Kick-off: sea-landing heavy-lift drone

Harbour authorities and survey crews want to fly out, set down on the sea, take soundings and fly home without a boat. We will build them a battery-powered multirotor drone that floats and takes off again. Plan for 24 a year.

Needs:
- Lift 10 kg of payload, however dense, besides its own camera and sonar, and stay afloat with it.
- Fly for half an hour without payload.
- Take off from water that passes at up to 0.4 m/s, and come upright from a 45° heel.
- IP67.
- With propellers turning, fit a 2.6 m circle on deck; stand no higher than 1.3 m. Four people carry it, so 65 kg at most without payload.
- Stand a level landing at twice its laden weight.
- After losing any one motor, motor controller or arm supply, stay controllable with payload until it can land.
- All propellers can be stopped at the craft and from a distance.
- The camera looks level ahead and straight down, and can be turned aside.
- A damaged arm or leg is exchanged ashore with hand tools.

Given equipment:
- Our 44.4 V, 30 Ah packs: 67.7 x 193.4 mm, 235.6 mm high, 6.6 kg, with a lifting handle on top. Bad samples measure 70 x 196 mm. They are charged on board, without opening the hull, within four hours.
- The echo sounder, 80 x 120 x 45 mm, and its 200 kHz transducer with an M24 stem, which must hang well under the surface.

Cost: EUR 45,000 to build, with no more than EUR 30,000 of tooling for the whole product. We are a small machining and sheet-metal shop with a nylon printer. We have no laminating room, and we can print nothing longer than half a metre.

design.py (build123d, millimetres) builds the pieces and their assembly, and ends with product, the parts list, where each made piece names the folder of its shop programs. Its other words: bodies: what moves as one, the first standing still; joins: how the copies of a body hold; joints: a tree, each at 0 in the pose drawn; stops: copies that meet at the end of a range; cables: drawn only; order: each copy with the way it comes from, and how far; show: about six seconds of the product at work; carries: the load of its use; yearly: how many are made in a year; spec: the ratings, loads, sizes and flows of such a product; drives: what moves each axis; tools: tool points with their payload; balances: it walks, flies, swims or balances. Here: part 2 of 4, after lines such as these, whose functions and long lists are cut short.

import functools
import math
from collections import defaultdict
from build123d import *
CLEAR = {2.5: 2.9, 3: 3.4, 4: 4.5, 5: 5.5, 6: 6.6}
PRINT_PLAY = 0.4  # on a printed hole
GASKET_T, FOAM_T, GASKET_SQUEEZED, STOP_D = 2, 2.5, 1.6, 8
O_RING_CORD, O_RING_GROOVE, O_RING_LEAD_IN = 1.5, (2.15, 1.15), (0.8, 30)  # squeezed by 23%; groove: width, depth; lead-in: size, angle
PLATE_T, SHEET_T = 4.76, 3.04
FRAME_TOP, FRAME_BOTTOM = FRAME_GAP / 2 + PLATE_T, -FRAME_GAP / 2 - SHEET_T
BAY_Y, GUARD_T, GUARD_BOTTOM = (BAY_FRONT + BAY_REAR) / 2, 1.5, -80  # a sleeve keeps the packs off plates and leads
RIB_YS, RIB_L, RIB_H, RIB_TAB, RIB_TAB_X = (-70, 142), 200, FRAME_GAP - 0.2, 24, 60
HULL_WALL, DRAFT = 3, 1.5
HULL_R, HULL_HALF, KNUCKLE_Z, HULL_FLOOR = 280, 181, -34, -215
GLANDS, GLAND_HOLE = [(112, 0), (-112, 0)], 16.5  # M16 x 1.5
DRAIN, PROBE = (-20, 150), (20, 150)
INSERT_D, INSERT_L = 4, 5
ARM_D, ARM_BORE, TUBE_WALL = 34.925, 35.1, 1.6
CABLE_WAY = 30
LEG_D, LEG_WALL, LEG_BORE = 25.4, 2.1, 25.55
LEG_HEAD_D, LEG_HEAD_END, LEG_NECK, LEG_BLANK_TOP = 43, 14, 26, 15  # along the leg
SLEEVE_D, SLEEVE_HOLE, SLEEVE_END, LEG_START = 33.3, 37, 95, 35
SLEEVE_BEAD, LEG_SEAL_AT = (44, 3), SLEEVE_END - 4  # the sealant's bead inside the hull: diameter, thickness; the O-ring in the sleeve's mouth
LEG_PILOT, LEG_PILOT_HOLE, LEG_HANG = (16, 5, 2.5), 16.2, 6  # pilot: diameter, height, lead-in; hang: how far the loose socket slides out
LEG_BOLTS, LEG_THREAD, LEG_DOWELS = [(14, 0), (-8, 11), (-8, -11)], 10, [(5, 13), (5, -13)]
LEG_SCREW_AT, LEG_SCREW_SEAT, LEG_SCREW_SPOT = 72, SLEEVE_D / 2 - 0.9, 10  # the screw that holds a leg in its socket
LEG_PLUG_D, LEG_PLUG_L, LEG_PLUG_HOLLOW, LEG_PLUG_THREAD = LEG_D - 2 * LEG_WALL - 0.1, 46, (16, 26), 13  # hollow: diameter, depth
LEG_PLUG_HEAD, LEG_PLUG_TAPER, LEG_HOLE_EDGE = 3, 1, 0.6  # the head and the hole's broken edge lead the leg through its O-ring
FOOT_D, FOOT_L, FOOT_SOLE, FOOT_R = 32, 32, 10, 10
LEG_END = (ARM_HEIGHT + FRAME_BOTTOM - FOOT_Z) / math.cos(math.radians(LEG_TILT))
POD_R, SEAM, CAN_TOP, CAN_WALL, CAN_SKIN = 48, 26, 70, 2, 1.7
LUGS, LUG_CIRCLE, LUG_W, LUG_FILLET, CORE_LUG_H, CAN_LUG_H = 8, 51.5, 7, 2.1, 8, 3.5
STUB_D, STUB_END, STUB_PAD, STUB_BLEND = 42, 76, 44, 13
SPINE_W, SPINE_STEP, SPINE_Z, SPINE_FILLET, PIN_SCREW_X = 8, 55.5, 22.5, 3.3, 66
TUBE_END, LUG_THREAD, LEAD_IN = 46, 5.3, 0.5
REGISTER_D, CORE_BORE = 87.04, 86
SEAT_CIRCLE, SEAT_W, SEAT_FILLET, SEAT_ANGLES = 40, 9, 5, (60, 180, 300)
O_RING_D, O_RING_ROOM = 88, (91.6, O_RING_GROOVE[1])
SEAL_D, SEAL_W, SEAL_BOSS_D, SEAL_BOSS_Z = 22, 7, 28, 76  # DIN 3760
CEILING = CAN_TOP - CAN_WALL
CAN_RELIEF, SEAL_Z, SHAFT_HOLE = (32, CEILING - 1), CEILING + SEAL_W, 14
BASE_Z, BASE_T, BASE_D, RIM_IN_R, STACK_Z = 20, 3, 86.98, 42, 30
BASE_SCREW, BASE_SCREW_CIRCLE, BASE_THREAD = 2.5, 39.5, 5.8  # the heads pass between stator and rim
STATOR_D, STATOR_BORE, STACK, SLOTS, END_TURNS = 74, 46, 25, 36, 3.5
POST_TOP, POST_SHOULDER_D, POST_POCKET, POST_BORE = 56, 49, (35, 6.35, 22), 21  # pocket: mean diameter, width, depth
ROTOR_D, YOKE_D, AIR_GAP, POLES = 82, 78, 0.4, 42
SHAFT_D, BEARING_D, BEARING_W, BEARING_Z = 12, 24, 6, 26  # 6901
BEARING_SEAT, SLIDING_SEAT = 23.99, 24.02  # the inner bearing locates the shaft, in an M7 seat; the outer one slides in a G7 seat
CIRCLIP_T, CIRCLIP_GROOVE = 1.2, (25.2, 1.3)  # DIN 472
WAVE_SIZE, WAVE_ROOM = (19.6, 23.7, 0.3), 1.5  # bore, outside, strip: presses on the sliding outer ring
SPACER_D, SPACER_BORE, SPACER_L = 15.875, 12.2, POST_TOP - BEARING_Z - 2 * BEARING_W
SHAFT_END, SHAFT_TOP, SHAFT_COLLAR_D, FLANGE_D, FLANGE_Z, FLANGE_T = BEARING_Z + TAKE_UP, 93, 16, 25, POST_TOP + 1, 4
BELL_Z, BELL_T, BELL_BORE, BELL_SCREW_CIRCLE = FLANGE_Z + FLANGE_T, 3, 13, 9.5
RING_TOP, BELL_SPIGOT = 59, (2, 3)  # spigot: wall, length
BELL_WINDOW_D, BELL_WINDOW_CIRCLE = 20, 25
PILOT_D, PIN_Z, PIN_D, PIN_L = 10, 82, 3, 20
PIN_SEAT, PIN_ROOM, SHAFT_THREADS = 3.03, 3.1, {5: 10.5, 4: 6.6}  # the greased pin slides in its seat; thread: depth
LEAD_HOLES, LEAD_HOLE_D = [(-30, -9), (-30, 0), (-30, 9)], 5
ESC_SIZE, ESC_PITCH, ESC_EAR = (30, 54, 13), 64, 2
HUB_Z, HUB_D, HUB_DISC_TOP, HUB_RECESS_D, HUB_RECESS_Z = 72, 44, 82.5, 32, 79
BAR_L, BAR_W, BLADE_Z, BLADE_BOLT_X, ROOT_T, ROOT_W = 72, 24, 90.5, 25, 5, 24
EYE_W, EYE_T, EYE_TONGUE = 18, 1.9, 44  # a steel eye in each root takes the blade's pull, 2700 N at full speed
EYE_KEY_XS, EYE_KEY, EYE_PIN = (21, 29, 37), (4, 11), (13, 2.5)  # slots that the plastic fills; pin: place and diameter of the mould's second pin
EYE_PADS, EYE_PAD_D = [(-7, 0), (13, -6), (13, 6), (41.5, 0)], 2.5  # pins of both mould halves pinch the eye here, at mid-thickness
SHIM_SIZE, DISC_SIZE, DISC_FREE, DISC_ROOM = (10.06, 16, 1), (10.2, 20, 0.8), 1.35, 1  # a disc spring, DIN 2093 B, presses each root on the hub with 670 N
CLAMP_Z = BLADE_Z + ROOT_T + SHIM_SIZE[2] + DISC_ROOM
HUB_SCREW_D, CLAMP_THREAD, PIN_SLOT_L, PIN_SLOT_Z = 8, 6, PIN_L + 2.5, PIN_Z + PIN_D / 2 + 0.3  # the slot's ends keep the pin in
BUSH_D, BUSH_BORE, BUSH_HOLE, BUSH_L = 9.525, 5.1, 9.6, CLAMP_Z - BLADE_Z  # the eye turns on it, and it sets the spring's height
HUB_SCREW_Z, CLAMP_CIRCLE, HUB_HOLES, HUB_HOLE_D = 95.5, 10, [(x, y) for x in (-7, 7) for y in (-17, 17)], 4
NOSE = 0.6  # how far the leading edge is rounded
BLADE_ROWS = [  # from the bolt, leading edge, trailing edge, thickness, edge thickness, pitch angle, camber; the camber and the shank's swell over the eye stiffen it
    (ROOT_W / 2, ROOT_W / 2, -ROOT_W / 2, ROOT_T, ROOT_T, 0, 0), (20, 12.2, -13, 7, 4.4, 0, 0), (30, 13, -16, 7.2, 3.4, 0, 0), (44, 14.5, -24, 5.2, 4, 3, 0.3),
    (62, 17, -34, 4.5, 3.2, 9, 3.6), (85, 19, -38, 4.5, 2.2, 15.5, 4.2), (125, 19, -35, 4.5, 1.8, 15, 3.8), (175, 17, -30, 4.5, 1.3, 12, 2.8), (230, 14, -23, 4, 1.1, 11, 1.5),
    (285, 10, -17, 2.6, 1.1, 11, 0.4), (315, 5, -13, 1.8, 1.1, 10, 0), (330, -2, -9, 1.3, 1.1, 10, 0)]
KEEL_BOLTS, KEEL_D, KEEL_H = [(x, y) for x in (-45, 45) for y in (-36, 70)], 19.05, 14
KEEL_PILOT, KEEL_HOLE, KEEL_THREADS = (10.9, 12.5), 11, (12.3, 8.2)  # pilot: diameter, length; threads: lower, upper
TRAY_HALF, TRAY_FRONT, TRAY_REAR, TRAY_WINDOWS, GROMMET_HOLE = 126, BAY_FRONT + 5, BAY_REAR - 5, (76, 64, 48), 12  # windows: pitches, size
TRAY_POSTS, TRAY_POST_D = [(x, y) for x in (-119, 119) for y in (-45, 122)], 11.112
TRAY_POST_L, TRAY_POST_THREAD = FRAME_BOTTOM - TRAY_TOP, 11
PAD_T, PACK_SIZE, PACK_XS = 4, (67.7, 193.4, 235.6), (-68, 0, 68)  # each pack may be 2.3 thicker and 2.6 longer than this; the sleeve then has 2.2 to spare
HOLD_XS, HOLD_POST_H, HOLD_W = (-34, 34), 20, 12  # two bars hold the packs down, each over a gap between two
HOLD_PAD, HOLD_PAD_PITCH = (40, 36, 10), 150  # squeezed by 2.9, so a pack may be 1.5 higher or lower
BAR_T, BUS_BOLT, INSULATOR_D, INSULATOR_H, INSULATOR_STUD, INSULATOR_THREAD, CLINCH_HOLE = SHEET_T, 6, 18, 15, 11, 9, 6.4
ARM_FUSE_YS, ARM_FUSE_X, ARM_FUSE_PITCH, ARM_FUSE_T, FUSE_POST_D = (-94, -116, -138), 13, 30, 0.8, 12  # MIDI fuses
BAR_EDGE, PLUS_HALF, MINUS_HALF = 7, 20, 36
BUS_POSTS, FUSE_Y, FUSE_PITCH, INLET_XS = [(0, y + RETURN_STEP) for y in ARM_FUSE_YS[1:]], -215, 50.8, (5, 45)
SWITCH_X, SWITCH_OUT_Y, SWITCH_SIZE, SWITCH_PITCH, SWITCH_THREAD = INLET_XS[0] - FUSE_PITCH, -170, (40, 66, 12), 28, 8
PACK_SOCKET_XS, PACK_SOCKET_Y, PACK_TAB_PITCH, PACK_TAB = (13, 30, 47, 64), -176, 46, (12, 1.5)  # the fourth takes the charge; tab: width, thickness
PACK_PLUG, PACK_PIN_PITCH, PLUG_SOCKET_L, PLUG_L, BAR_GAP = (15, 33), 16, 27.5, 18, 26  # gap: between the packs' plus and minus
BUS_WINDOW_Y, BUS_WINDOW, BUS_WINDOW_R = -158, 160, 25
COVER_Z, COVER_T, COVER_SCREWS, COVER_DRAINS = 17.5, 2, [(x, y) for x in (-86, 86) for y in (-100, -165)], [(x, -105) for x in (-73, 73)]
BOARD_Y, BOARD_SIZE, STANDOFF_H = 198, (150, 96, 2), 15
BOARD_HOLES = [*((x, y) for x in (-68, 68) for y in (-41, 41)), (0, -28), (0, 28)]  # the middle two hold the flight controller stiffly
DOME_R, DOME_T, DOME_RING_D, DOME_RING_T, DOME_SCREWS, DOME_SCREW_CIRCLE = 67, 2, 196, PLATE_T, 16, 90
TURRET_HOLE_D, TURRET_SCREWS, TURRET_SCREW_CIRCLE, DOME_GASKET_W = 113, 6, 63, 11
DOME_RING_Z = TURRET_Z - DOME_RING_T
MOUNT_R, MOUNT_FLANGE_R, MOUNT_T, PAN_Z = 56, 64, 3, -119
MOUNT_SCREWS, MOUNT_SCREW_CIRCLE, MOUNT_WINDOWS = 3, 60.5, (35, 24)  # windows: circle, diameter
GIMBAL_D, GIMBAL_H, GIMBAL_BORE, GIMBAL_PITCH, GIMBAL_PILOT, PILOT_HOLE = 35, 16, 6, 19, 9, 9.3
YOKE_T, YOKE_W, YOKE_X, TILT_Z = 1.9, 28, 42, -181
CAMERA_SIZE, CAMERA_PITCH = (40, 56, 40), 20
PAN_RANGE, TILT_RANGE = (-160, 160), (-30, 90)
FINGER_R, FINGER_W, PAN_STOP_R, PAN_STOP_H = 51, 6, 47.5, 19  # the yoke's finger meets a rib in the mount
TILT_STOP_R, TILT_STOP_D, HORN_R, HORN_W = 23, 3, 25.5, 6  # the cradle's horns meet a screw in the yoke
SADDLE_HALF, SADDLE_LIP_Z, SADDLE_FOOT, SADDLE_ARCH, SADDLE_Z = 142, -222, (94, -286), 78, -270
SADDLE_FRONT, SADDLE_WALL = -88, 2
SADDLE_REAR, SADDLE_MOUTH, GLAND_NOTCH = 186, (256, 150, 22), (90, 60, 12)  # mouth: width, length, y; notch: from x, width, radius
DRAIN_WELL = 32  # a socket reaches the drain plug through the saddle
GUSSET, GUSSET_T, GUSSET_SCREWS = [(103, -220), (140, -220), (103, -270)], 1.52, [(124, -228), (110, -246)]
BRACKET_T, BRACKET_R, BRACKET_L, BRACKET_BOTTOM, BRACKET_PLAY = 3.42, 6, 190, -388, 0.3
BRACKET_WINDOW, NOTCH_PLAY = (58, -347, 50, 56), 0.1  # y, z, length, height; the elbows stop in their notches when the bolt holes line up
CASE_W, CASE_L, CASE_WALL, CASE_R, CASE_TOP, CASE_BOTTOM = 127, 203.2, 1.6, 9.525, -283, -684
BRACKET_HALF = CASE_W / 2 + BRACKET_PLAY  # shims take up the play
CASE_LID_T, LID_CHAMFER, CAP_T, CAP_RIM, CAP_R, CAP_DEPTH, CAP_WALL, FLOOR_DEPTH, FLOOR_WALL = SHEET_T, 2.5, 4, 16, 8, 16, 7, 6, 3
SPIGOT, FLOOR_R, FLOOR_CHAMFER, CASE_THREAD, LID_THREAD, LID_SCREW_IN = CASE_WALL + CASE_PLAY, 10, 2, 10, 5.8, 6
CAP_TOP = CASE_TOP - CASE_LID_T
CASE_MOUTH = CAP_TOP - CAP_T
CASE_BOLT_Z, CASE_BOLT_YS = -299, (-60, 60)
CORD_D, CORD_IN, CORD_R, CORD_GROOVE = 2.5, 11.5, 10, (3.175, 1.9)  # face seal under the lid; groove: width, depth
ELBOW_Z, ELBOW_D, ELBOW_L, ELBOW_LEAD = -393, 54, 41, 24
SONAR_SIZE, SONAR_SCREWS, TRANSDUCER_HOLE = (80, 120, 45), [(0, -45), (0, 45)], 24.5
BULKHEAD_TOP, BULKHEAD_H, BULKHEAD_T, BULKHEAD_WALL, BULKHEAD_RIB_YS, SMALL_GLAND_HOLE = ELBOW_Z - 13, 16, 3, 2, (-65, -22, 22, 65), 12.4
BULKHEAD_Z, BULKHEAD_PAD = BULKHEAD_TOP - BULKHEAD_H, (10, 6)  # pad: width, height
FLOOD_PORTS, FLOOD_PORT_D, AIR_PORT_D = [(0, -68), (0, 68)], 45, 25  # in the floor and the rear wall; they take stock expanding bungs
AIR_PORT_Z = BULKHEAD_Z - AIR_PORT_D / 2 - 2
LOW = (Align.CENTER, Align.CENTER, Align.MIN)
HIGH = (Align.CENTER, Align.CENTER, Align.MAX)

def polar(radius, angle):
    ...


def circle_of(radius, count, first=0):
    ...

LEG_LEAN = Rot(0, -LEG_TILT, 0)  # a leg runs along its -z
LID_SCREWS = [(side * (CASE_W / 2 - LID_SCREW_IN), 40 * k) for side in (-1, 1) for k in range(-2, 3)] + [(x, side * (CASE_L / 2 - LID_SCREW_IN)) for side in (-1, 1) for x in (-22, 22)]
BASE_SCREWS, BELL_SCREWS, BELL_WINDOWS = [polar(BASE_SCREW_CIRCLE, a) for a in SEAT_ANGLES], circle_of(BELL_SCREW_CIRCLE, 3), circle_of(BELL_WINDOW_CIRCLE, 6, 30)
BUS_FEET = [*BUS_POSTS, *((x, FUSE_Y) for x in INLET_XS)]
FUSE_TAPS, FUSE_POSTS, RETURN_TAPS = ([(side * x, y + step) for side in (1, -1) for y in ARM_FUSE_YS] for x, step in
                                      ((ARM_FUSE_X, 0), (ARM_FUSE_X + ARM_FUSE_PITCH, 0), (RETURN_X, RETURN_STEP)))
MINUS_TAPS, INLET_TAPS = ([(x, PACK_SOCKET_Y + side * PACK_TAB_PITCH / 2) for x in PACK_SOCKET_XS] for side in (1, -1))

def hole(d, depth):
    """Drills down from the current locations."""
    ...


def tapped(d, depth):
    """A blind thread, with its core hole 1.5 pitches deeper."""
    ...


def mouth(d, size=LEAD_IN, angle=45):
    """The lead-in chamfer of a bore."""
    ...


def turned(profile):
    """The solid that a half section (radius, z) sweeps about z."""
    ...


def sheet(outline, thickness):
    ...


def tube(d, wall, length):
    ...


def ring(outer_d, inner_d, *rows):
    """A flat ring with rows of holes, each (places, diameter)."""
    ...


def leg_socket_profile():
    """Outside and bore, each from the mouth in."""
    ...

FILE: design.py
def make_leg_socket():
    """Its z runs up the leg. The slanting top lies against the lower plate and so clocks it; the pilot centres it."""
    (outside, bore), top = leg_socket_profile(), LEG_LEAN.inverse()
    with BuildPart() as socket:
        add(turned([*outside, (0, LEG_BLANK_TOP), (0, -LEG_START), *bore[::-1]]))
        split(bisect_by=Plane(top), keep=Keep.BOTTOM)
        with Locations(*[top * Pos(*p) for p in LEG_BOLTS]):
            tapped(5, LEG_THREAD)
        d, high, lead_in = LEG_PILOT
        add(top * turned([(0, 0), (d / 2, 0), (d / 2, high - lead_in), (d / 2 - lead_in, high), (0, high)]))
        with Locations((0, 0, O_RING_GROOVE[0] / 2 - LEG_SEAL_AT)):
            hole(LEG_D + 2 * O_RING_GROOVE[1], O_RING_GROOVE[0])
        with Locations(Pos(SLEEVE_D / 2, 0, -LEG_SCREW_AT) * Rot(0, 90, 0)):
            hole(LEG_SCREW_SPOT, SLEEVE_D / 2 - LEG_SCREW_SEAT)
            hole(CLEAR[5], SLEEVE_D / 2)
    return socket.part


LEG_TOP = LEG_START + LEG_PLUG_HEAD
LEG_L = LEG_END - FOOT_SOLE - LEG_TOP


def make_leg():
    with BuildPart() as leg:
        add(tube(LEG_D, LEG_WALL, LEG_L))
        with Locations(Pos(LEG_D / 2, 0, LEG_L + LEG_TOP - LEG_SCREW_AT) * Rot(0, 90, 0)):
            hole(CLEAR[5], LEG_D / 2)
            mouth(CLEAR[5], LEG_HOLE_EDGE)
    return leg.part


def leg_plug_profile():
    """The shank from its end, and the head from its top."""
    shank, head = LEG_PLUG_D / 2, LEG_D / 2
    return ([(shank - LEAD_IN, -LEG_PLUG_L), (shank, LEAD_IN - LEG_PLUG_L), (shank, -LEG_PLUG_HEAD), (head, -LEG_PLUG_HEAD)],
            [(head - LEG_PLUG_TAPER, 0), (head, -2 * LEG_PLUG_TAPER)])


def make_leg_plug():
    """Bonded into the leg's top: it shuts the tube and takes the leg's screw."""
    shank, head = leg_plug_profile()
    with BuildPart() as plug:
        add(turned([(0, -LEG_PLUG_L), *shank, *head[::-1], (0, 0)]))
        hole(*LEG_PLUG_HOLLOW)
        with Locations(Pos(LEG_PLUG_D / 2, 0, LEG_START - LEG_SCREW_AT) * Rot(0, 90, 0)):
            tapped(5, LEG_PLUG_THREAD)
    return plug.part


def foot_form():
    with BuildPart() as foot:
        add(turned([(0, 0), (FOOT_D / 2, 0), (FOOT_D / 2, FOOT_SOLE + 6), (LEG_D / 2 + 1.8, FOOT_L), (0, FOOT_L)]))
        fillet(foot.edges().group_by(Axis.Z)[0], FOOT_R)
    return foot.part


def make_foot():
    with BuildPart() as foot:
        add(foot_form())
        with Locations((0, 0, FOOT_L)):
            hole(LEG_D + 0.05, FOOT_L - FOOT_SOLE)
    return foot.part


# Pod and motor


def lug_ring():
    with BuildSketch() as plan:
        Circle(POD_R)
        with PolarLocations(LUG_CIRCLE - LUG_W, LUGS):
            SlotCenterToCenter(2 * LUG_W, LUG_W)
        fillet([v for v in plan.vertices() if abs(math.hypot(v.X, v.Y) - POD_R) < 0.01], LUG_FILLET)
    return plan.sketch


def core_waist():
    with BuildSketch() as plan:
        Circle(POD_R)
        Rectangle(STUB_END, STUB_PAD, align=(Align.MIN, Align.CENTER))
        fillet([v for v in plan.vertices() if 0 < v.X < POD_R], STUB_BLEND)
    return plan.sketch


def core_room():
    """The bore, less the three seats that the motor bases are screwed to."""
    with BuildSketch() as plan:
        Circle(CORE_BORE / 2)
        with Locations(*[Rot(0, 0, a) * Pos(SEAT_CIRCLE + SEAT_W, 0) for a in SEAT_ANGLES]):
            SlotCenterToCenter(2 * SEAT_W, SEAT_W, mode=Mode.SUBTRACT)
        for a in SEAT_ANGLES:  # a cutter's radius beside each seat
            apart, reach = SEAT_W / 2 + SEAT_FILLET, CORE_BORE / 2 - SEAT_FILLET
            swing = math.degrees(math.acos((SEAT_CIRCLE ** 2 + reach ** 2 - apart ** 2) / (2 * SEAT_CIRCLE * reach)))
            Polygon(polar(SEAT_CIRCLE, a), polar(reach, a - swing), polar(POD_R, a - swing), polar(POD_R, a + swing), polar(reach, a + swing), align=None, mode=Mode.SUBTRACT)
            with Locations(polar(reach, a - swing), polar(reach, a + swing)):
                Circle(SEAT_FILLET)
    return plan.sketch


def stub_section():
    with BuildSketch() as section:
        Circle(STUB_D / 2)
        Rectangle(SPINE_W, 2 * SEAM)
        fillet([v for v in section.vertices() if 1 < abs(v.Y) < STUB_D / 2], SPINE_FILLET)
    return section.sketch


def make_pod_core():
    with BuildPart() as waste:  # round the arm's stub
        with BuildSketch(Plane.YZ.offset(POD_R)):
            Rectangle(STUB_PAD + 8, 3 * SEAM)
            add(stub_section(), mode=Mode.SUBTRACT)
        extrude(amount=STUB_END)
    with BuildPart() as core:
        extrude(core_waist(), amount=SEAM, both=True)
        for z in (-SEAM, SEAM - CORE_LUG_H):
            with BuildSketch(Plane.XY.offset(z)):
                add(lug_ring())
            extrude(amount=CORE_LUG_H)
        add(waste.part, mode=Mode.SUBTRACT)
        extrude(core_room(), amount=SEAM, both=True, mode=Mode.SUBTRACT)
        with Locations(Pos(STUB_END, 0, 0) * Rot(0, 90, 0)):
            hole(ARM_BORE, STUB_END - TUBE_END)
            mouth(ARM_BORE)
            hole(CABLE_WAY, STUB_END - SEAT_CIRCLE + 2)
        for side in (Rot(0, 0, 0), Rot(180, 0, 0)):
            with Locations(side * Pos(0, 0, SEAM)):
                hole(REGISTER_D, SEAM - BASE_Z)
                mouth(REGISTER_D)
                with PolarLocations(LUG_CIRCLE, LUGS):
                    tapped(3, LUG_THREAD)
            with Locations(side * Pos(SPINE_STEP, 0, SPINE_Z)):
                Box(STUB_END, STUB_PAD, SEAM, align=(Align.MIN, Align.CENTER, Align.MIN), mode=Mode.SUBTRACT)
            with Locations(side * Pos(PIN_SCREW_X, 0, SPINE_Z)):
                hole(4, 8)
            with Locations(*[side * Pos(x, y, BASE_Z) for x, y in BASE_SCREWS]):
                tapped(BASE_SCREW, BASE_THREAD)
    return core.part


def can_inside():
    """From the mouth in: the O-ring's room and the register, which the base's rim centres; then the seal's seat."""
    room, register, step = O_RING_ROOM[0] / 2, REGISTER_D / 2, SEAM + O_RING_ROOM[1]
    return ([(room, SEAM), (room, step), (register + 0.3, step), (register, step + 0.3), (register, CEILING)],
            [(SEAL_D / 2 + 0.3, CEILING), (SEAL_D / 2, CEILING + 0.8), (SEAL_D / 2, SEAL_Z)])


def can_outside():
    boss = SEAL_BOSS_D / 2
    return [(boss - 0.5, SEAL_BOSS_Z), (boss, SEAL_BOSS_Z - 0.5), (boss, CAN_TOP), (POD_R - 1, CAN_TOP), (POD_R, CAN_TOP - 1)]


def make_motor_can():
    room, seat = can_inside()
    with BuildPart() as can:
        add(turned([*can_outside(), (POD_R, SEAM), (0, SEAM), (0, SEAL_BOSS_Z)]))
        with BuildSketch(Plane.XY.offset(SEAM)):
            add(lug_ring())
            with PolarLocations(LUG_CIRCLE, LUGS):
                Circle(CLEAR[3] / 2, mode=Mode.SUBTRACT)
        extrude(amount=CAN_LUG_H)
        add(turned([(0, SEAM), *room, *seat, (0, SEAL_Z)]), mode=Mode.SUBTRACT)
        with Locations((0, 0, CAN_RELIEF[1])):
            hole(2 * (POD_R - CAN_SKIN), CAN_RELIEF[1] - CAN_RELIEF[0])  # thins the wall round the rotor
        with Locations((0, 0, SEAL_BOSS_Z)):
            hole(SHAFT_HOLE, SEAL_W)
    return can.part


def base_profile():
    """Outside and bore, each from the post's end to the back."""
    rim, post, sliding, seat, bore = BASE_D / 2, STATOR_BORE / 2 - 0.02, SLIDING_SEAT / 2, BEARING_SEAT / 2, POST_BORE / 2
    upper, lower = POST_TOP - BEARING_W - WAVE_ROOM, BEARING_Z + BEARING_W
    return ([(post - 0.5, POST_TOP), (post, POST_TOP - 0.5), (post, STACK_Z), (rim - 0.3, STACK_Z), (rim, STACK_Z - 0.3), (rim, BASE_Z + 0.3), (rim - 0.3, BASE_Z)],
            [(sliding + 0.3, POST_TOP), (sliding, POST_TOP - 0.3), (sliding, upper), (bore, upper), (bore, lower), (seat, lower), (seat, BASE_Z + 0.3), (seat + 0.3, BASE_Z)])


def make_motor_base():
    (outside, bore), floor = base_profile(), BASE_Z + BASE_T
    with BuildPart() as base:
        add(turned([*outside, *bore[::-1]]))
        with BuildSketch(Plane.XY.offset(floor)):  # room for the end turns
            add(ring(2 * RIM_IN_R, POST_SHOULDER_D))
        extrude(amount=STACK_Z - floor, mode=Mode.SUBTRACT)
        with BuildSketch(Plane.XY.offset(POST_TOP)):
            add(ring(POST_POCKET[0] + POST_POCKET[1], POST_POCKET[0] - POST_POCKET[1]))
        extrude(amount=-POST_POCKET[2], mode=Mode.SUBTRACT)
        with Locations(*[(x, y, floor) for x, y in LEAD_HOLES]):
            hole(LEAD_HOLE_D, BASE_T)
        with Locations((0, -ESC_PITCH / 2, floor), (0, ESC_PITCH / 2, floor)):
            hole(3, BASE_T)
        with Locations(*[(x, y, floor) for x, y in BASE_SCREWS]):
            hole(CLEAR[BASE_SCREW], BASE_T)
        with Locations((0, 0, BEARING_Z)):
            hole(*CIRCLIP_GROOVE)
    return base.part


def bell_profile():
    """The spigot that takes the magnet ring with the rim, and the hollow with the bore; each from the open side."""
    bore, rim, spigot = BELL_BORE / 2, ROTOR_D / 2, YOKE_D / 2 - 0.02
    inner, low, top = YOKE_D / 2 - BELL_SPIGOT[0], RING_TOP - BELL_SPIGOT[1], BELL_Z + BELL_T
    return ([(spigot - 0.3, low), (spigot, low + 0.3), (spigot, RING_TOP), (rim, RING_TOP), (rim, top)],
            [(inner, low), (inner, BELL_Z), (bore + LEAD_IN, BELL_Z), (bore, BELL_Z + LEAD_IN), (bore, top)])


def make_rotor_bell():
    outside, hollow = bell_profile()
    with BuildPart() as bell:
        add(turned([*outside, *hollow[::-1]]))
        with Locations((0, 0, BELL_Z + BELL_T)):
            with Locations(*BELL_WINDOWS):
                hole(BELL_WINDOW_D, BELL_T)
            with Locations(*BELL_SCREWS):
                hole(CLEAR[3], BELL_T)
    return bell.part


def shaft_profile():
    """Each from its end to the flange's rim: the journal with its collar; and the propeller's pilot, the seal track with its lead-in and the bell's pilot."""
    r, collar, flange, seat, pilot, top = SHAFT_D / 2, SHAFT_COLLAR_D / 2, FLANGE_D / 2, BELL_BORE / 2 - 0.01, PILOT_D / 2 - 0.02, BELL_Z + BELL_T
    return ([(r - 0.5, SHAFT_END), (r, SHAFT_END + 0.5), (r, POST_TOP), (collar, POST_TOP), (collar, FLANGE_Z), (flange, FLANGE_Z)],
            [(pilot - 0.5, SHAFT_TOP), (pilot, SHAFT_TOP - 0.5), (pilot, HUB_RECESS_Z - 0.3), (r, SEAL_BOSS_Z), (r, top), (seat, top - LEAD_IN), (seat, BELL_Z), (flange, BELL_Z)])


def make_rotor_shaft():  # its seal track is hard chromed
    inner, outer = shaft_profile()
    with BuildPart() as shaft:
        add(turned([(0, SHAFT_END), *inner, *outer[::-1], (0, SHAFT_TOP)]))
        with Locations(Pos(0, 0, SHAFT_END) * Rot(180, 0, 0)):
            tapped(5, SHAFT_THREADS[5])
        with Locations((0, 0, SHAFT_TOP)):
            tapped(4, SHAFT_THREADS[4])
        with Locations(*[(x, y, BELL_Z) for x, y in BELL_SCREWS]):
            hole(3, FLANGE_T)
        with Locations(Pos(0, 0, PIN_Z) * Rot(0, 90, 0)):
            Cylinder(PIN_SEAT / 2, SHAFT_D, mode=Mode.SUBTRACT)
    return shaft.part


def make_bearing_spacer():
    return tube(SPACER_D, (SPACER_D - SPACER_BORE) / 2, SPACER_L)


# Propeller


def make_propeller_hub():
    with BuildPart() as hub:
        with BuildSketch(Plane.XY.offset(HUB_Z)):
            Circle(HUB_D / 2)
            with Locations(*HUB_HOLES):
                Circle(HUB_HOLE_D / 2, mode=Mode.SUBTRACT)
        extrude(amount=HUB_DISC_TOP - HUB_Z)
        with BuildSketch(Plane.XY.offset(HUB_DISC_TOP)):
            SlotOverall(BAR_L, BAR_W)
        extrude(amount=BLADE_Z - HUB_DISC_TOP)
        with Locations((0, 0, BLADE_Z)):
            Box(BAR_W, BAR_W, BUSH_L, align=LOW)
        with Locations((0, 0, SHAFT_TOP)):
            hole(PILOT_D, SHAFT_TOP - HUB_Z)
        with Locations((0, 0, HUB_RECESS_Z)):
            hole(HUB_RECESS_D, HUB_RECESS_Z - HUB_Z)  # over the seal's boss
        with Locations(Pos(0, 0, HUB_RECESS_Z) * Rot(180, 0, 0)):
            mouth(PILOT_D)
        with BuildSketch(Plane.XY.offset(HUB_RECESS_Z)):
            SlotOverall(PIN_SLOT_L, PIN_ROOM)  # takes the drive pin
        extrude(amount=PIN_SLOT_Z - HUB_RECESS_Z, mode=Mode.SUBTRACT)
        with Locations((0, 0, CLAMP_Z)):
            hole(HUB_SCREW_D, CLAMP_Z - HUB_SCREW_Z)
            hole(CLEAR[4], CLAMP_Z - SHAFT_TOP)
            with PolarLocations(CLAMP_CIRCLE, 4, start_angle=45):
                tapped(3, CLAMP_THREAD)
        with Locations((-BLADE_BOLT_X, 0, BLADE_Z), (BLADE_BOLT_X, 0, BLADE_Z)):
            hole(5, BLADE_Z - HUB_DISC_TOP)
    return hub.part


def make_clamp_plate():
    with BuildPart() as plate:
        with BuildSketch():
            SlotOverall(BAR_L, BAR_W)
            Circle(HUB_SCREW_D / 2, mode=Mode.SUBTRACT)
            with PolarLocations(CLAMP_CIRCLE, 4, start_angle=45):
                Circle(CLEAR[3] / 2, mode=Mode.SUBTRACT)
            with GridLocations(2 * BLADE_BOLT_X, 0, 2, 1):
                Circle(2.6, mode=Mode.SUBTRACT)
        extrude(amount=SHEET_T)
    return plate.part


def aerofoil(x, lead, trail, thick, edge, pitch, camber):
    """A cambered section whose chord rises toward the round leading edge at +y."""
    steps, rise, nose = [0, 0.08, 0.2, 0.35, 0.55, 0.8, 1], math.tan(math.radians(pitch)), NOSE if pitch else 0

    def side(way, share):
        points = []
        for u in steps:
            y, fullness = (lead - nose) * (1 - u) + trail * u, math.sin(math.pi * u ** 0.65)
            points.append(Vector(x, y, y * rise + 4 * camber * u * (1 - u) + way * (edge / 2 + share * (thick - edge) * fullness)))
        return points
    back, face = side(1, 0.85), side(-1, 0.15)
    return Wire([Edge.make_spline(back, parameters=steps), Edge.make_line(back[-1], face[-1]), Edge.make_spline(face, parameters=steps),
                 Edge.make_spline([face[0], Vector(x, lead, lead * rise), back[0]], parameters=[0, 0.5, 1])])


def eye_holes():
    with BuildSketch() as holes:
        Circle(BUSH_HOLE / 2)
        with Locations((EYE_PIN[0], 0)):
            Circle(EYE_PIN[1] / 2)
    return holes.sketch


def make_blade_eye():
    with BuildPart() as eye:
        with BuildSketch() as plan:
            Circle(EYE_W / 2)
            Rectangle(EYE_TONGUE, EYE_W, align=(Align.MIN, Align.CENTER))
            fillet(plan.vertices().group_by(Axis.X)[-1], 4)
            add(eye_holes(), mode=Mode.SUBTRACT)
            with Locations(*[(x, 0) for x in EYE_KEY_XS]):
                SlotOverall(EYE_KEY[1], EYE_KEY[0], rotation=90, mode=Mode.SUBTRACT)
        extrude(amount=EYE_T / 2, both=True)
    return eye.part


def make_anticlockwise_blade():
    """Moulded over its eye; the shank stays flat as far as the eye's tongue reaches. Blades are paired to 0.1 g, and each propeller is balanced on its hub by sanding the heavy tip."""
    with BuildPart() as blade:
        add(Solid.make_loft([aerofoil(*row) for row in BLADE_ROWS]))
        with BuildSketch():
            Circle(ROOT_W / 2)
            Rectangle(BLADE_ROWS[0][0], ROOT_W, align=(Align.MIN, Align.CENTER))
        extrude(amount=ROOT_T / 2, both=True)
        extrude(eye_holes(), amount=ROOT_T, both=True, mode=Mode.SUBTRACT)
        with Locations(*EYE_PADS):
            Cylinder(EYE_PAD_D / 2, 2 * ROOT_T, mode=Mode.SUBTRACT)
        add(make_blade_eye(), mode=Mode.SUBTRACT)
    return blade.part


def make_clockwise_blade():
    with BuildPart() as blade:
        add(mirror(make_anticlockwise_blade(), about=Plane.XZ, mode=Mode.PRIVATE))
    return blade.part


def make_blade_bush():
    return tube(BUSH_D, (BUSH_D - BUSH_BORE) / 2, BUSH_L)


# Battery tray and bus


def make_battery_tray():
    with BuildPart() as tray:
        with BuildSketch():
            with Locations((0, (TRAY_FRONT + TRAY_REAR) / 2)):
                RectangleRounded(2 * TRAY_HALF, TRAY_REAR - TRAY_FRONT, 10)
                with GridLocations(*TRAY_WINDOWS[:2], 3, 3):
                    RectangleRounded(TRAY_WINDOWS[2], TRAY_WINDOWS[2], 12, mode=Mode.SUBTRACT)
            with Locations(*GLANDS):
                Circle(GROMMET_HOLE / 2, mode=Mode.SUBTRACT)
            with Locations(*KEEL_BOLTS, *TRAY_POSTS):
                Circle(CLEAR[5] / 2, mode=Mode.SUBTRACT)
        extrude(amount=SHEET_T)
    return tray.part


def make_battery_pad():
    with BuildPart() as pad:
        with BuildSketch():
            with Locations((0, BAY_Y)):
                RectangleRounded(PACK_XS[2] - PACK_XS[0] + PACK_SIZE[0] - 2, PACK_SIZE[1] - 2, 5)
            with Locations(*KEEL_BOLTS):
                Circle(5, mode=Mode.SUBTRACT)
        extrude(amount=PAD_T)
    return pad.part


def make_hold_down_bar():
    with BuildPart() as bar:
        with BuildSketch() as plan:
            SlotCenterToCenter(RIB_YS[1] - RIB_YS[0], HOLD_W, rotation=90)
            with GridLocations(0, HOLD_PAD_PITCH, 1, 2):
                RectangleRounded(*HOLD_PAD[:2], 3)
            fillet([v for v in plan.vertices() if abs(abs(v.X) - HOLD_W / 2) < 0.01 and abs(v.Y) < HOLD_PAD_PITCH / 2 + HOLD_PAD[1]], 3)
            with GridLocations(0, RIB_YS[1] - RIB_YS[0], 1, 2):
                Circle(CLEAR[5] / 2, mode=Mode.SUBTRACT)
        extrude(amount=PLATE_T)
    return bar.part


def make_hold_down_pad():
    with BuildPart() as pad:
        with BuildSketch():
            RectangleRounded(*HOLD_PAD[:2], 3)
        extrude(amount=HOLD_PAD[2])
    return pad.part


def make_tray_post():
    """A round post with a blind M5 thread in each end."""
    with BuildPart() as post:
        Cylinder(TRAY_POST_D / 2, TRAY_POST_L, align=LOW)
        chamfer(post.edges().filter_by(GeomType.CIRCLE), 0.5)
        with Locations(Pos(0, 0, TRAY_POST_L), Rot(180, 0, 0)):
            tapped(5, TRAY_POST_THREAD)
    return post.part


def keel_pilot():
    """From the lower end up."""
    r, low = KEEL_PILOT[0] / 2, -KEEL_PILOT[1]
    return [(r - 0.5, low), (r, low + 0.5), (r, 0), (KEEL_D / 2, 0)]


def make_keel_spacer():
    """Its pilot passes the hull and locates the saddle; both threads are blind, so no water passes."""
    with BuildPart() as post:
        add(turned([(0, -KEEL_PILOT[1]), *keel_pilot(), (KEEL_D / 2, KEEL_H - 0.5), (KEEL_D / 2 - 0.5, KEEL_H), (0, KEEL_H)]))
        for end, depth in zip((Pos(0, 0, -KEEL_PILOT[1]) * Rot(180, 0, 0), Pos(0, 0, KEEL_H)), KEEL_THREADS):
            with Locations(end):
                tapped(5, depth)
    return post.part


def bus_bar(corners, bolts, taps):
    """Tinned copper, with a clinch nut at each tap."""
    with BuildPart() as bar:
        with BuildSketch() as plan:
            Polygon(*corners, align=None)
            fillet(plan.vertices(), 2.5)
            for places, d in ((bolts, CLEAR[BUS_BOLT]), (taps, CLINCH_HOLE)):
                with Locations(*places):
                    Circle(d / 2, mode=Mode.SUBTRACT)
        extrude(amount=BAR_T)
    return bar.part


def make_minus_bar():
    rear, waist, shoulder = RETURN_TAPS[0][1] + BAR_EDGE, ARM_FUSE_YS[-1] + 2, MINUS_TAPS[0][1] + BAR_EDGE
    left, right, front = PACK_SOCKET_XS[0] - BAR_EDGE, PACK_SOCKET_XS[-1] + BAR_EDGE, PACK_SOCKET_Y + BAR_GAP / 2
    return bus_bar([(-MINUS_HALF, rear), (-MINUS_HALF, waist), (-PLUS_HALF, waist), (left, front), (right, front), (right, shoulder), (MINUS_HALF, shoulder), (MINUS_HALF, rear)],
                   BUS_POSTS, RETURN_TAPS + MINUS_TAPS)

def make_inlet_bar():
    left, right, rear, front = INLET_XS[0] - 10, PACK_SOCKET_XS[-1] + BAR_EDGE, PACK_SOCKET_Y - BAR_GAP / 2, FUSE_Y - 9
    return bus_bar([(left, rear), (left, front), (right, front), (right, rear)], BUS_FEET[-2:], INLET_TAPS)


def make_plus_bar():
    rear, front, neck = ARM_FUSE_YS[0] + BAR_EDGE, ARM_FUSE_YS[-1] - BAR_EDGE, PACK_SOCKET_XS[0] - 10
    return bus_bar([(-PLUS_HALF, rear), (-PLUS_HALF, front - 2), (SWITCH_X - 10, SWITCH_OUT_Y + 10), (SWITCH_X - 10, SWITCH_OUT_Y - 10), (-PLUS_HALF, SWITCH_OUT_Y - 10), (neck, front - 10),
                    (neck, front), (PLUS_HALF, front), (PLUS_HALF, rear)], [*BUS_POSTS, (SWITCH_X, SWITCH_OUT_Y)], FUSE_TAPS)


def make_bus_cover():
    """A tray in the upper plate's window: nothing that is dropped reaches the bus, and only the packs' sockets look through."""
    size, radius, floor = BUS_WINDOW - 2 * PRINT_PLAY, BUS_WINDOW_R - PRINT_PLAY, COVER_Z + COVER_T
    wide, long = PACK_SOCKET_XS[-1] - PACK_SOCKET_XS[0] + PACK_PLUG[0], PACK_PLUG[1]
    with BuildPart() as cover:
        with BuildSketch(Plane.XY.offset(COVER_Z)):
            with Locations((0, BUS_WINDOW_Y)):
                RectangleRounded(size, size, radius)
        extrude(amount=FRAME_TOP - COVER_Z)
        with BuildSketch(Plane.XY.offset(FRAME_TOP)):
            with Locations((0, BUS_WINDOW_Y)):
                RectangleRounded(BUS_WINDOW + 6, BUS_WINDOW + 6, BUS_WINDOW_R + 3)
            for x, y in COVER_SCREWS:
                SlotCenterPoint((x * 0.95, y), (x, y), 9)
            with Locations(*COVER_SCREWS):
                Circle((CLEAR[3] + PRINT_PLAY / 2) / 2, mode=Mode.SUBTRACT)
        extrude(amount=COVER_T)
        with BuildSketch(Plane.XY.offset(floor)):
            with Locations((0, BUS_WINDOW_Y)):
                RectangleRounded(size - 2 * COVER_T, size - 2 * COVER_T, radius - COVER_T)
        extrude(amount=FRAME_TOP, mode=Mode.SUBTRACT)
        with Locations(((PACK_SOCKET_XS[0] + PACK_SOCKET_XS[-1]) / 2, PACK_SOCKET_Y, floor)):  # a lip keeps drips out of the sockets' window
            Box(wide + 5, long + 5, COVER_T, align=LOW)
            Box(wide + 1, long + 1, 2 * COVER_T, mode=Mode.SUBTRACT)
        with Locations(*[(x, y, floor) for x, y in COVER_DRAINS]):  # they run off beside the bus
            hole(2.5, COVER_T)
    return cover.part


def make_carrier_board():
    with BuildPart() as board:
        with BuildSketch():
            Rectangle(*BOARD_SIZE[:2])
            with Locations(*BOARD_HOLES):
                Circle(3.2 / 2, mode=Mode.SUBTRACT)
        extrude(amount=BOARD_SIZE[2])
    return board.part


# Dome and gimbal


def dome_holes(d):
    return circle_of(DOME_SCREW_CIRCLE, DOME_SCREWS), d


def turret_holes(d):
    return circle_of(TURRET_SCREW_CIRCLE, TURRET_SCREWS), d


def mount_holes(d):
    return circle_of(MOUNT_SCREW_CIRCLE, MOUNT_SCREWS, 90), d


def dome_form(inset, flange_r):
    """The dome and its flange, filled; its outer skin lies at inset 0, and its centre in the flange's top."""
    with BuildPart() as form:
        Sphere(DOME_R - inset)
        split(bisect_by=Plane.XY.offset(inset - DOME_T), keep=Keep.BOTTOM)
        with Locations((0, 0, inset - DOME_T)):
            Cylinder(flange_r, DOME_T, align=LOW)
        fillet(form.edges().filter_by(GeomType.CIRCLE).filter_by(lambda e: abs(e.arc_center.Z + DOME_T - inset) < 0.01 and e.radius < DOME_R + 1), 2 + inset)
    return form.part


def make_dome():
    with BuildPart() as dome:
        add(dome_form(0, DOME_RING_D / 2))
        add(dome_form(DOME_T, DOME_RING_D), mode=Mode.SUBTRACT)
        with Locations(*dome_holes(CLEAR[3])[0]):
            hole(CLEAR[3], DOME_T)
    return dome.part


def make_dome_ring():
    return sheet(ring(DOME_RING_D, TURRET_HOLE_D, dome_holes(3), turret_holes(4), mount_holes(3)), DOME_RING_T)


def make_dome_clamp():
    return sheet(ring(DOME_RING_D, 2 * DOME_R + 6, dome_holes(CLEAR[3])), SHEET_T)


def make_dome_gasket():
    return sheet(ring(2 * DOME_SCREW_CIRCLE + DOME_GASKET_W, 2 * DOME_SCREW_CIRCLE - DOME_GASKET_W, dome_holes(CLEAR[3])), GASKET_T)


def make_gimbal_mount():
    """An upturned cup that stands up through the dome ring, its flange screwed under it, so that the gimbal comes out downward."""
    bore, under = MOUNT_R - MOUNT_T, DOME_RING_Z - MOUNT_T
    with BuildPart() as mount:
        add(turned([(PILOT_HOLE / 2, PAN_Z), (bore, PAN_Z), (bore, under), (MOUNT_FLANGE_R, under), (MOUNT_FLANGE_R, DOME_RING_Z), (MOUNT_R, DOME_RING_Z),
                    (MOUNT_R, PAN_Z + MOUNT_T), (PILOT_HOLE / 2, PAN_Z + MOUNT_T)]))
        with Locations(*[(x, y, DOME_RING_Z) for x, y in mount_holes(3)[0]]):
            hole(CLEAR[3] + PRINT_PLAY / 2, MOUNT_T)
        with Locations((0, 0, PAN_Z + MOUNT_T)):
            with GridLocations(0, GIMBAL_PITCH, 1, 2):
                hole(CLEAR[3], MOUNT_T)
            with PolarLocations(MOUNT_WINDOWS[0], 6):
                hole(MOUNT_WINDOWS[1], MOUNT_T)
        with BuildSketch(Plane.XY.offset(PAN_Z)):  # the pan stop, between the two places where the finger ends
            add(ring(2 * MOUNT_R, 2 * PAN_STOP_R))
            Polygon((0, 0), *(polar(2 * MOUNT_R, 180 + end) for end in PAN_RANGE[::-1]), align=None, mode=Mode.INTERSECT)
            with Locations(*[Rot(0, 0, 180 + end) for end in PAN_RANGE]):
                Rectangle(2 * MOUNT_R, FINGER_W, align=(Align.MIN, Align.CENTER), mode=Mode.SUBTRACT)
        extrude(amount=-PAN_STOP_H)
    return mount.part


def angle_piece(web, reach, drop):
    """A bent strip: its web lies under z = 0 from x = -web, and its leg hangs with the inner face at x = reach."""
    outer = reach + YOKE_T
    with BuildPart() as strip:
        with BuildSketch(Plane.XZ) as side:
            Polygon((-web, 0), (-web, -YOKE_T), (reach, -YOKE_T), (reach, -drop), (outer, -drop), (outer, 0), align=None)
            fillet(side.vertices().sort_by_distance((reach, -YOKE_T, 0))[0], YOKE_T)
            fillet(side.vertices().sort_by_distance((outer, 0, 0))[0], 2 * YOKE_T)
        extrude(amount=YOKE_W / 2, both=True)
    return strip.part


def motor_holes():
    """The pilot's hole and the two screw holes of a gimbal motor."""
    hole(PILOT_HOLE, YOKE_T)
    with GridLocations(0, GIMBAL_PITCH, 1, 2):
        hole(CLEAR[3], YOKE_T)


YOKE_DROP = PAN_Z - GIMBAL_H - TILT_Z
YOKE_SLOT = (4, 12)  # lets the lead through the bend
CRADLE_X, CRADLE_DROP = YOKE_X - GIMBAL_H - YOKE_T, CAMERA_SIZE[2] / 2 + YOKE_T


def make_yoke():
    with BuildPart() as yoke:
        add(angle_piece(YOKE_W / 2, YOKE_X, YOKE_DROP + YOKE_W / 2))
        Box(FINGER_R, FINGER_W, YOKE_T, align=(Align.MAX, Align.CENTER, Align.MAX))
        with Locations(Pos(0, 0, 0), Pos(YOKE_X + YOKE_T, 0, -YOKE_DROP) * Rot(0, 90, 0)):
            motor_holes()
        with Locations(Pos(YOKE_X + YOKE_T, 0, TILT_STOP_R - YOKE_DROP) * Rot(0, 90, 0)):
            hole(CLEAR[TILT_STOP_D], YOKE_T)
        with Locations((YOKE_X + YOKE_T, 0, 0)):
            Box(2 * YOKE_SLOT[1], YOKE_SLOT[0], 2 * YOKE_SLOT[1], mode=Mode.SUBTRACT)
    return yoke.part


def make_cradle():
    with BuildPart() as cradle:
        add(angle_piece(CAMERA_SIZE[0] / 2 - 3, CRADLE_X, CRADLE_DROP + YOKE_W / 2))
        with BuildSketch(Plane.YZ.offset(CRADLE_X)):  # a horn at each end of the tilt
            for end, side in zip(TILT_RANGE, (1, -1)):
                with Locations(Pos(0, -CRADLE_DROP) * Rot(0, 0, 270 - end) * Pos(0, side * (TILT_STOP_D + HORN_W) / 2)):
                    Rectangle(HORN_R, HORN_W, align=(Align.MIN, Align.CENTER))
        extrude(amount=YOKE_T)
        with GridLocations(CAMERA_PITCH, 0, 2, 1):
            hole(CLEAR[3], YOKE_T)
        with Locations(Pos(CRADLE_X + YOKE_T, 0, -CRADLE_DROP) * Rot(0, 90, 0)):
            motor_holes()
    return cradle.part


# Keel and sonar case


def gland_notches(grown):
    """Open to the side, so that a spanner reaches each gland's nut."""
    start, width, radius = GLAND_NOTCH
    with BuildSketch(Plane.XY.offset(HULL_FLOOR)) as notches:
        with GridLocations(2 * SADDLE_HALF, 0, 2, 1):
            RectangleRounded(2 * (SADDLE_HALF - start + grown), width + 2 * grown, radius + grown)
    return notches.sketch


def saddle_form(inset):
    half = [(SADDLE_HALF, HULL_FLOOR), (SADDLE_HALF, SADDLE_LIP_Z), SADDLE_FOOT, (SADDLE_ARCH, SADDLE_Z)]
    with BuildPart() as form:
        with BuildSketch(Plane.XZ.offset(inset - SADDLE_REAR)):
            Polygon(*half[::-1], *[(-x, z) for x, z in half], align=None)
            if inset:
                offset(amount=-inset, kind=Kind.INTERSECTION)
        extrude(amount=SADDLE_REAR - SADDLE_FRONT - 2 * inset)
        extrude(gland_notches(inset), amount=SADDLE_FOOT[1] - HULL_FLOOR, mode=Mode.SUBTRACT)
        with Locations((*DRAIN, HULL_FLOOR)):
            hole(DRAIN_WELL + 2 * inset, HULL_FLOOR - SADDLE_Z)
    return form.part


GUSSET_FRAMES = [Pos(0, SADDLE_FRONT, 0) * Rot(90, 0, 0), Pos(0, SADDLE_REAR, 0) * Rot(0, 0, 180) * Rot(90, 0, 0)]
GUSSET_BOSSES = [frame * Pos(side * x, z) for frame in GUSSET_FRAMES for side in (-1, 1) for x, z in GUSSET_SCREWS]


def make_saddle_foam():
    """The saddle's hollow, open under the hull; filled with foam, it floats 3 kg."""
    with BuildPart() as foam:
        add(saddle_form(SADDLE_WALL))
        with BuildSketch(Plane.XY.offset(HULL_FLOOR)):
            with Locations((0, SADDLE_MOUTH[2])):
                RectangleRounded(*SADDLE_MOUTH[:2], 10)
            add(gland_notches(SADDLE_WALL).moved(Pos(0, 0, -HULL_FLOOR)), mode=Mode.SUBTRACT)
        extrude(amount=-SADDLE_WALL)
        with Locations(*[(x, y, HULL_FLOOR) for x, y in KEEL_BOLTS]):
            hole(KEEL_D, HULL_FLOOR - SADDLE_Z)
        with Locations(*GUSSET_BOSSES):
            hole(7, 11)
    return foam.part


def make_saddle():
    with BuildPart() as saddle:
        add(saddle_form(0))
        add(make_saddle_foam(), mode=Mode.SUBTRACT)
        with Locations(*[(x, y, HULL_FLOOR) for x, y in KEEL_BOLTS]):
            hole(CLEAR[5] + PRINT_PLAY, HULL_FLOOR - SADDLE_Z)
            hole(KEEL_HOLE + 2 * PRINT_PLAY, KEEL_PILOT[1] - HULL_WALL + 1)
        with Locations(*GUSSET_BOSSES):
            hole(2.3, 9)
    return saddle.part


def make_gusset():
    with BuildPart() as gusset:
        with BuildSketch() as plan:
            Polygon(*GUSSET[::-1], align=None)
            fillet(plan.vertices(), 1)
            with Locations(*GUSSET_SCREWS):
                Circle(CLEAR[3] / 2, mode=Mode.SUBTRACT)
        extrude(amount=GUSSET_T)
    return gusset.part


def make_payload_bracket():
    inner, drop = BRACKET_HALF, SADDLE_Z - BRACKET_BOTTOM
    with BuildPart() as bracket:
        with BuildSketch(Plane.XZ):
            RectangleRounded(2 * (inner + BRACKET_T), 4 * drop, BRACKET_R + BRACKET_T, align=(Align.CENTER, Align.MAX))
            with Locations((0, -BRACKET_T)):
                RectangleRounded(2 * inner, 4 * drop, BRACKET_R, align=(Align.CENTER, Align.MAX), mode=Mode.SUBTRACT)
            Rectangle(4 * inner, 2 * drop, mode=Mode.INTERSECT)
        extrude(amount=BRACKET_L / 2, both=True)
        with Locations(*KEEL_BOLTS):
            hole(CLEAR[5], BRACKET_T)
        with BuildSketch(Plane.XY):
            with Locations((0, sum(y for _, y in KEEL_BOLTS) / 4 - 10)):
                RectangleRounded(56, 130, 20)
        extrude(amount=-BRACKET_T, mode=Mode.SUBTRACT)
        with BuildSketch(Plane.YZ):
            with Locations(*[(y, CASE_BOLT_Z - SADDLE_Z) for y in CASE_BOLT_YS]):
                Circle(CLEAR[5] / 2)
            with Locations((0, ELBOW_Z - SADDLE_Z)):
                Circle(ELBOW_D / 2 + NOTCH_PLAY)
            with Locations(*[(side * BRACKET_WINDOW[0], BRACKET_WINDOW[1] - SADDLE_Z) for side in (-1, 1)]):
                RectangleRounded(*BRACKET_WINDOW[2:], 12)
        extrude(amount=CASE_W, both=True, mode=Mode.SUBTRACT)
    return bracket.part


def case_plan(inset, z=0, least_r=4):
    with BuildSketch(Plane.XY.offset(z)) as plan:
        RectangleRounded(CASE_W - 2 * inset, CASE_L - 2 * inset, max(CASE_R - inset, least_r))
    return plan.sketch


def make_case_tube():
    low = CASE_BOTTOM + CASE_LID_T
    length = CASE_MOUTH - low
    with BuildPart() as case:
        extrude(case_plan(0, low), amount=length)
        extrude(case_plan(CASE_WALL, low), amount=length, mode=Mode.SUBTRACT)
        with BuildSketch(Plane.YZ):
            with Locations(*[(y, CASE_BOLT_Z) for y in CASE_BOLT_YS]):
                Circle(CLEAR[5] / 2)
            with Locations((0, ELBOW_Z)):
                Circle(GLAND_HOLE / 2)
        extrude(amount=CASE_W, both=True, mode=Mode.SUBTRACT)
        with Locations(Pos(0, CASE_L / 2, AIR_PORT_Z) * Rot(-90, 0, 0)):
            hole(AIR_PORT_D, CASE_WALL)
    return case.part


def make_case_bulkhead():
    """A ribbed tray, pushed up to the elbows' nuts and bonded; the water presses it that way."""
    floor = BULKHEAD_Z + BULKHEAD_T
    with BuildPart() as tray:
        extrude(case_plan(SPIGOT, BULKHEAD_Z), amount=BULKHEAD_H)
        chamfer(tray.edges().group_by(Axis.Z)[-1], LEAD_IN)
        with BuildSketch(Plane.XY.offset(BULKHEAD_Z)):  # pads centre it in the adhesive, and are rubbed down to suit the tube
            with Locations(*[(0, y) for y in BULKHEAD_RIB_YS]):
                Rectangle(CASE_W - 2 * CASE_WALL, BULKHEAD_PAD[0])
            Rectangle(BULKHEAD_PAD[0], CASE_L - 2 * CASE_WALL)
        extrude(amount=BULKHEAD_PAD[1])
        extrude(case_plan(SPIGOT + BULKHEAD_WALL, floor), amount=BULKHEAD_H, mode=Mode.SUBTRACT)
        with Locations(*[(0, y, floor) for y in BULKHEAD_RIB_YS]):
            Box(CASE_W - 2 * SPIGOT - BULKHEAD_WALL, BULKHEAD_WALL, BULKHEAD_H - BULKHEAD_T - 1, align=LOW)
        with Locations((0, 0, floor)):
            hole(SMALL_GLAND_HOLE, BULKHEAD_T)
    return tray.part


def cap_pocket():
    """The hollow under the cap's rim, less the bosses of its four bolts."""
    wall = SPIGOT + CAP_WALL
    with BuildSketch() as plan:
        Rectangle(CASE_W - 2 * wall, CASE_L - 2 * wall)
        with GridLocations(CASE_W, CASE_BOLT_YS[1] - CASE_BOLT_YS[0], 2, 2):
            Rectangle(2 * CAP_RIM, 14, mode=Mode.SUBTRACT)
        fillet([v for v in plan.vertices() if abs(v.X) > CASE_W / 2 - wall - 0.1], 6)
    return plan.sketch


def cord_line(inset=0, z=0):
    """The middle of the O-ring's groove."""
    return case_plan(CORD_IN + inset, z, CORD_R - inset)


def make_case_cap():
    """A milled rim, bonded into the tube: it takes the bracket's bolts in blind threads, and seals on the lid."""
    with BuildPart() as cap:
        extrude(case_plan(0, CASE_MOUTH), amount=CAP_T)
        extrude(case_plan(SPIGOT, CASE_MOUTH), amount=-CAP_DEPTH)
        chamfer(cap.edges().group_by(Axis.Z)[0], 2 * LEAD_IN)
        with BuildSketch(Plane.XY.offset(CASE_MOUTH)):
            add(cap_pocket())
        extrude(amount=-CAP_DEPTH, mode=Mode.SUBTRACT)
        extrude(case_plan(CAP_RIM, CASE_MOUTH, CAP_R), amount=CAP_T, mode=Mode.SUBTRACT)
        with BuildSketch(Plane.XY.offset(CAP_TOP)):
            add(cord_line(-CORD_GROOVE[0] / 2))
            add(cord_line(CORD_GROOVE[0] / 2), mode=Mode.SUBTRACT)
        extrude(amount=-CORD_GROOVE[1], mode=Mode.SUBTRACT)
        with Locations(*[Pos(side * (CASE_W / 2 - SPIGOT), y, CASE_BOLT_Z) * Rot(0, side * 90, 0) for side in (-1, 1) for y in CASE_BOLT_YS]):
            tapped(5, CASE_THREAD)
        with Locations(*[(x, y, CAP_TOP) for x, y in LID_SCREWS]):
            tapped(3, LID_THREAD)
    return cap.part


def lid_outline():
    with BuildSketch() as plan:
        add(case_plan(0))
        for places, d in ((LID_SCREWS, CLEAR[3]), (SONAR_SCREWS, CLEAR[4])):
            with Locations(*places):
                Circle(d / 2, mode=Mode.SUBTRACT)
    return plan.sketch


def make_case_lid():
    with BuildPart() as lid:
        extrude(lid_outline(), amount=CASE_LID_T)
        chamfer(lid.faces().sort_by(Axis.Z)[-1].outer_wire().edges(), LID_CHAMFER)  # leads the case into its bracket
    return lid.part


def make_case_floor():
    top = CASE_BOTTOM + CASE_LID_T
    with BuildPart() as floor:
        extrude(case_plan(0, CASE_BOTTOM), amount=CASE_LID_T)
        chamfer(floor.edges().group_by(Axis.Z)[0], FLOOR_CHAMFER)
        extrude(case_plan(SPIGOT, top), amount=FLOOR_DEPTH)
        extrude(case_plan(SPIGOT + FLOOR_WALL, top, FLOOR_R), amount=FLOOR_DEPTH, mode=Mode.SUBTRACT)
        with Locations((0, 0, top)):
            hole(TRANSDUCER_HOLE, CASE_LID_T)
            with Locations(*FLOOD_PORTS):
                hole(FLOOD_PORT_D, CASE_LID_T)
    return floor.part


# Bought parts

HEADS = {"ISO4762": {2.5: (4.5, 2.5, 2), 3: (5.5, 3, 2.5), 4: (7, 4, 3), 5: (8.5, 5, 4), 6: (10, 6, 5)}, "ISO7380": {3: (5.7, 1.65, 2), 4: (7.6, 2.2, 2.5), 5: (9.5, 2.75, 3)}}  # diameter, height, key
SCREWS = {  # standard, thread, length
    "Cap screw M2.5x8": ("ISO4762", 2.5, 8), "Cap screw M3x8": ("ISO4762", 3, 8), "Cap screw M3x12": ("ISO4762", 3, 12), "Cap screw M3x14": ("ISO4762", 3, 14),
    "Cap screw M3x16": ("ISO4762", 3, 16), "Cap screw M4x8": ("ISO4762", 4, 8), "Cap screw M4x10": ("ISO4762", 4, 10), "Cap screw M4x20": ("ISO4762", 4, 20),
    "Cap screw M4x55": ("ISO4762", 4, 55), "Cap screw M5x12": ("ISO4762", 5, 12), "Cap screw M5x60": ("ISO4762", 5, 60), "Cap screw M5x70": ("ISO4762", 5, 70),
    "Cap screw M6x10": ("ISO4762", 6, 10), "Button screw M3x5": ("ISO7380", 3, 5), "Button screw M3x6": ("ISO7380", 3, 6), "Button screw M3x8": ("ISO7380", 3, 8),
    "Button screw M3x20": ("ISO7380", 3, 20), "Button screw M4x6": ("ISO7380", 4, 6),
    "Button screw M5x10": ("ISO7380", 5, 10), "Button screw M5x12": ("ISO7380", 5, 12), "Button screw M5x14": ("ISO7380", 5, 14), "Button screw M5x20": ("ISO7380", 5, 20),
    "Sealing screw M4x8": ("ISO4762", 4, 8), "Sealing screw M5x16": ("ISO7380", 5, 16)}  # with an O-ring in a groove under the head


def make_screw(standard, d, length):
    head, high, key = HEADS[standard][d]
    crown = [(head / 2, high * 0.9), (head * 0.45, high)] if standard == "ISO4762" else [(head / 2, high * 0.15), (head * 0.4, high * 0.62), (key * 0.62, high)]
    with BuildPart() as screw:
        add(turned([(0, -length), (d * 0.38, -length), (d / 2, d * 0.12 - length), (d / 2, 0), (head / 2, 0), *crown, (0, high)]))
        with BuildSketch(Plane.XY.offset(high)):
            RegularPolygon(key / 2, 6, major_radius=False)
        extrude(amount=-0.55 * high, mode=Mode.SUBTRACT)
    return screw.part


def make_tapping_screw():
    with BuildPart() as screw:
        add(turned([(0, -9.5), (0.3, -9.5), (1.45, -7.2), (1.45, 0), (2.75, 0), (2.75, 1.4), (1.8, 2.4), (0, 2.4)]))
        with Locations(Pos(0, 0, 2.4), Pos(0, 0, 2.4) * Rot(0, 0, 90)):
            Box(3, 0.6, 1.2, align=HIGH, mode=Mode.SUBTRACT)
    return screw.part


def make_pin(length):
    r = PIN_D / 2
    return turned([(0, 0), (r - 0.3, 0), (r, 0.3), (r, length - 0.3), (r - 0.3, length), (0, length)])


def make_nut(d, flats, high):
    with BuildPart() as nut:
        with BuildSketch():
            RegularPolygon(flats / 2, 6, major_radius=False)
            Circle(d / 2, mode=Mode.SUBTRACT)
        extrude(amount=-high)
    return nut.part


def make_insert():
    return turned([(1.5, 0), (1.5, -INSERT_L), (INSERT_D / 2, -INSERT_L), (INSERT_D / 2, 0)])


def make_lock_nut(d, flats, body, high):
    """With a nylon insert; it stands on z = 0."""
    with BuildPart() as nut:
        with BuildSketch():
            RegularPolygon(flats / 2, 6, major_radius=False)
        extrude(amount=body)
        with Locations((0, 0, body)):
            Cone(0.47 * flats, 0.4 * flats, high - body, align=LOW)
        Cylinder(d / 2, high, align=LOW, mode=Mode.SUBTRACT)
    return nut.part


def make_washer(bore, d, thickness):
    return tube(d, (d - bore) / 2, thickness)


def make_clinch_nut():
    return turned([(2.5, -0.9), (CLINCH_HOLE / 2, -0.9), (CLINCH_HOLE / 2, 0), (4.35, 0), (4.35, 2), (2.5, 2)])


def make_standoff(d, flats, high):
    with BuildPart() as standoff:
        Cylinder(0.59 * flats, high, align=LOW)
        chamfer(standoff.edges().filter_by(GeomType.CIRCLE), 0.08 * flats)  # turned ends, which cut the hexagon's corners
        with BuildSketch():
            RegularPolygon(flats / 2, 6, major_radius=False, rotation=30)
        extrude(amount=high, mode=Mode.INTERSECT)
        Cylinder(d / 2, high, align=LOW, mode=Mode.SUBTRACT)
    return standoff.part


THUMB_L = 12


def make_thumb_screw():
    return turned([(0, -THUMB_L), (2, -THUMB_L), (2.5, 0.5 - THUMB_L), (2.5, 0), (5, 0), (5, 7.5), (10, 7.5), (10, 11), (9.5, 11.5), (0, 11.5)])


def make_circlip():
    """As it sits in its groove."""
    outer = CIRCLIP_GROOVE[0] / 2
    with BuildPart() as clip:
        with BuildSketch():
            Circle(outer)
            with Locations((0, -0.5)):
                Circle(outer - 2.1, mode=Mode.SUBTRACT)
            with Locations(polar(outer - 2.3, 244), polar(outer - 2.3, 296)):  # lugs for the pliers
                Circle(2)
                Circle(1, mode=Mode.SUBTRACT)
            Rectangle(5.2, 2 * outer, align=(Align.CENTER, Align.MAX), mode=Mode.SUBTRACT)
        extrude(amount=CIRCLIP_T)
    return clip.part


def make_wave_washer():
    """Three waves, about its middle plane; it presses a few tenths into bearing and shoulder."""
    bore, outside, strip = WAVE_SIZE
    swing = (WAVE_ROOM + 0.3 - strip) / 2
    inner, outer = (Edge.make_spline([Vector(*polar(d / 2, a), swing * math.cos(math.radians(3 * a)) - strip / 2) for a in range(0, 360, 15)], periodic=True) for d in (bore, outside))
    with BuildPart() as washer:
        add(Solid.extrude(Face.make_surface_from_curves(inner, outer), (0, 0, strip)))
    return washer.part


def make_disc_spring():
    """Unloaded, its inner edge down."""
    bore, outside, strip = DISC_SIZE
    return turned([(bore / 2, 0), (outside / 2, DISC_FREE - strip), (outside / 2, DISC_FREE), (bore / 2, strip)])


def make_inner_ring():
    return tube(15.8, 1.9, BEARING_W)


def make_outer_ring():
    r, seal = BEARING_D / 2, 10.4
    return turned([(8.1, 0.3), (seal, 0.3), (seal, 0), (r, 0), (r, BEARING_W), (seal, BEARING_W), (seal, BEARING_W - 0.3), (8.1, BEARING_W - 0.3)])
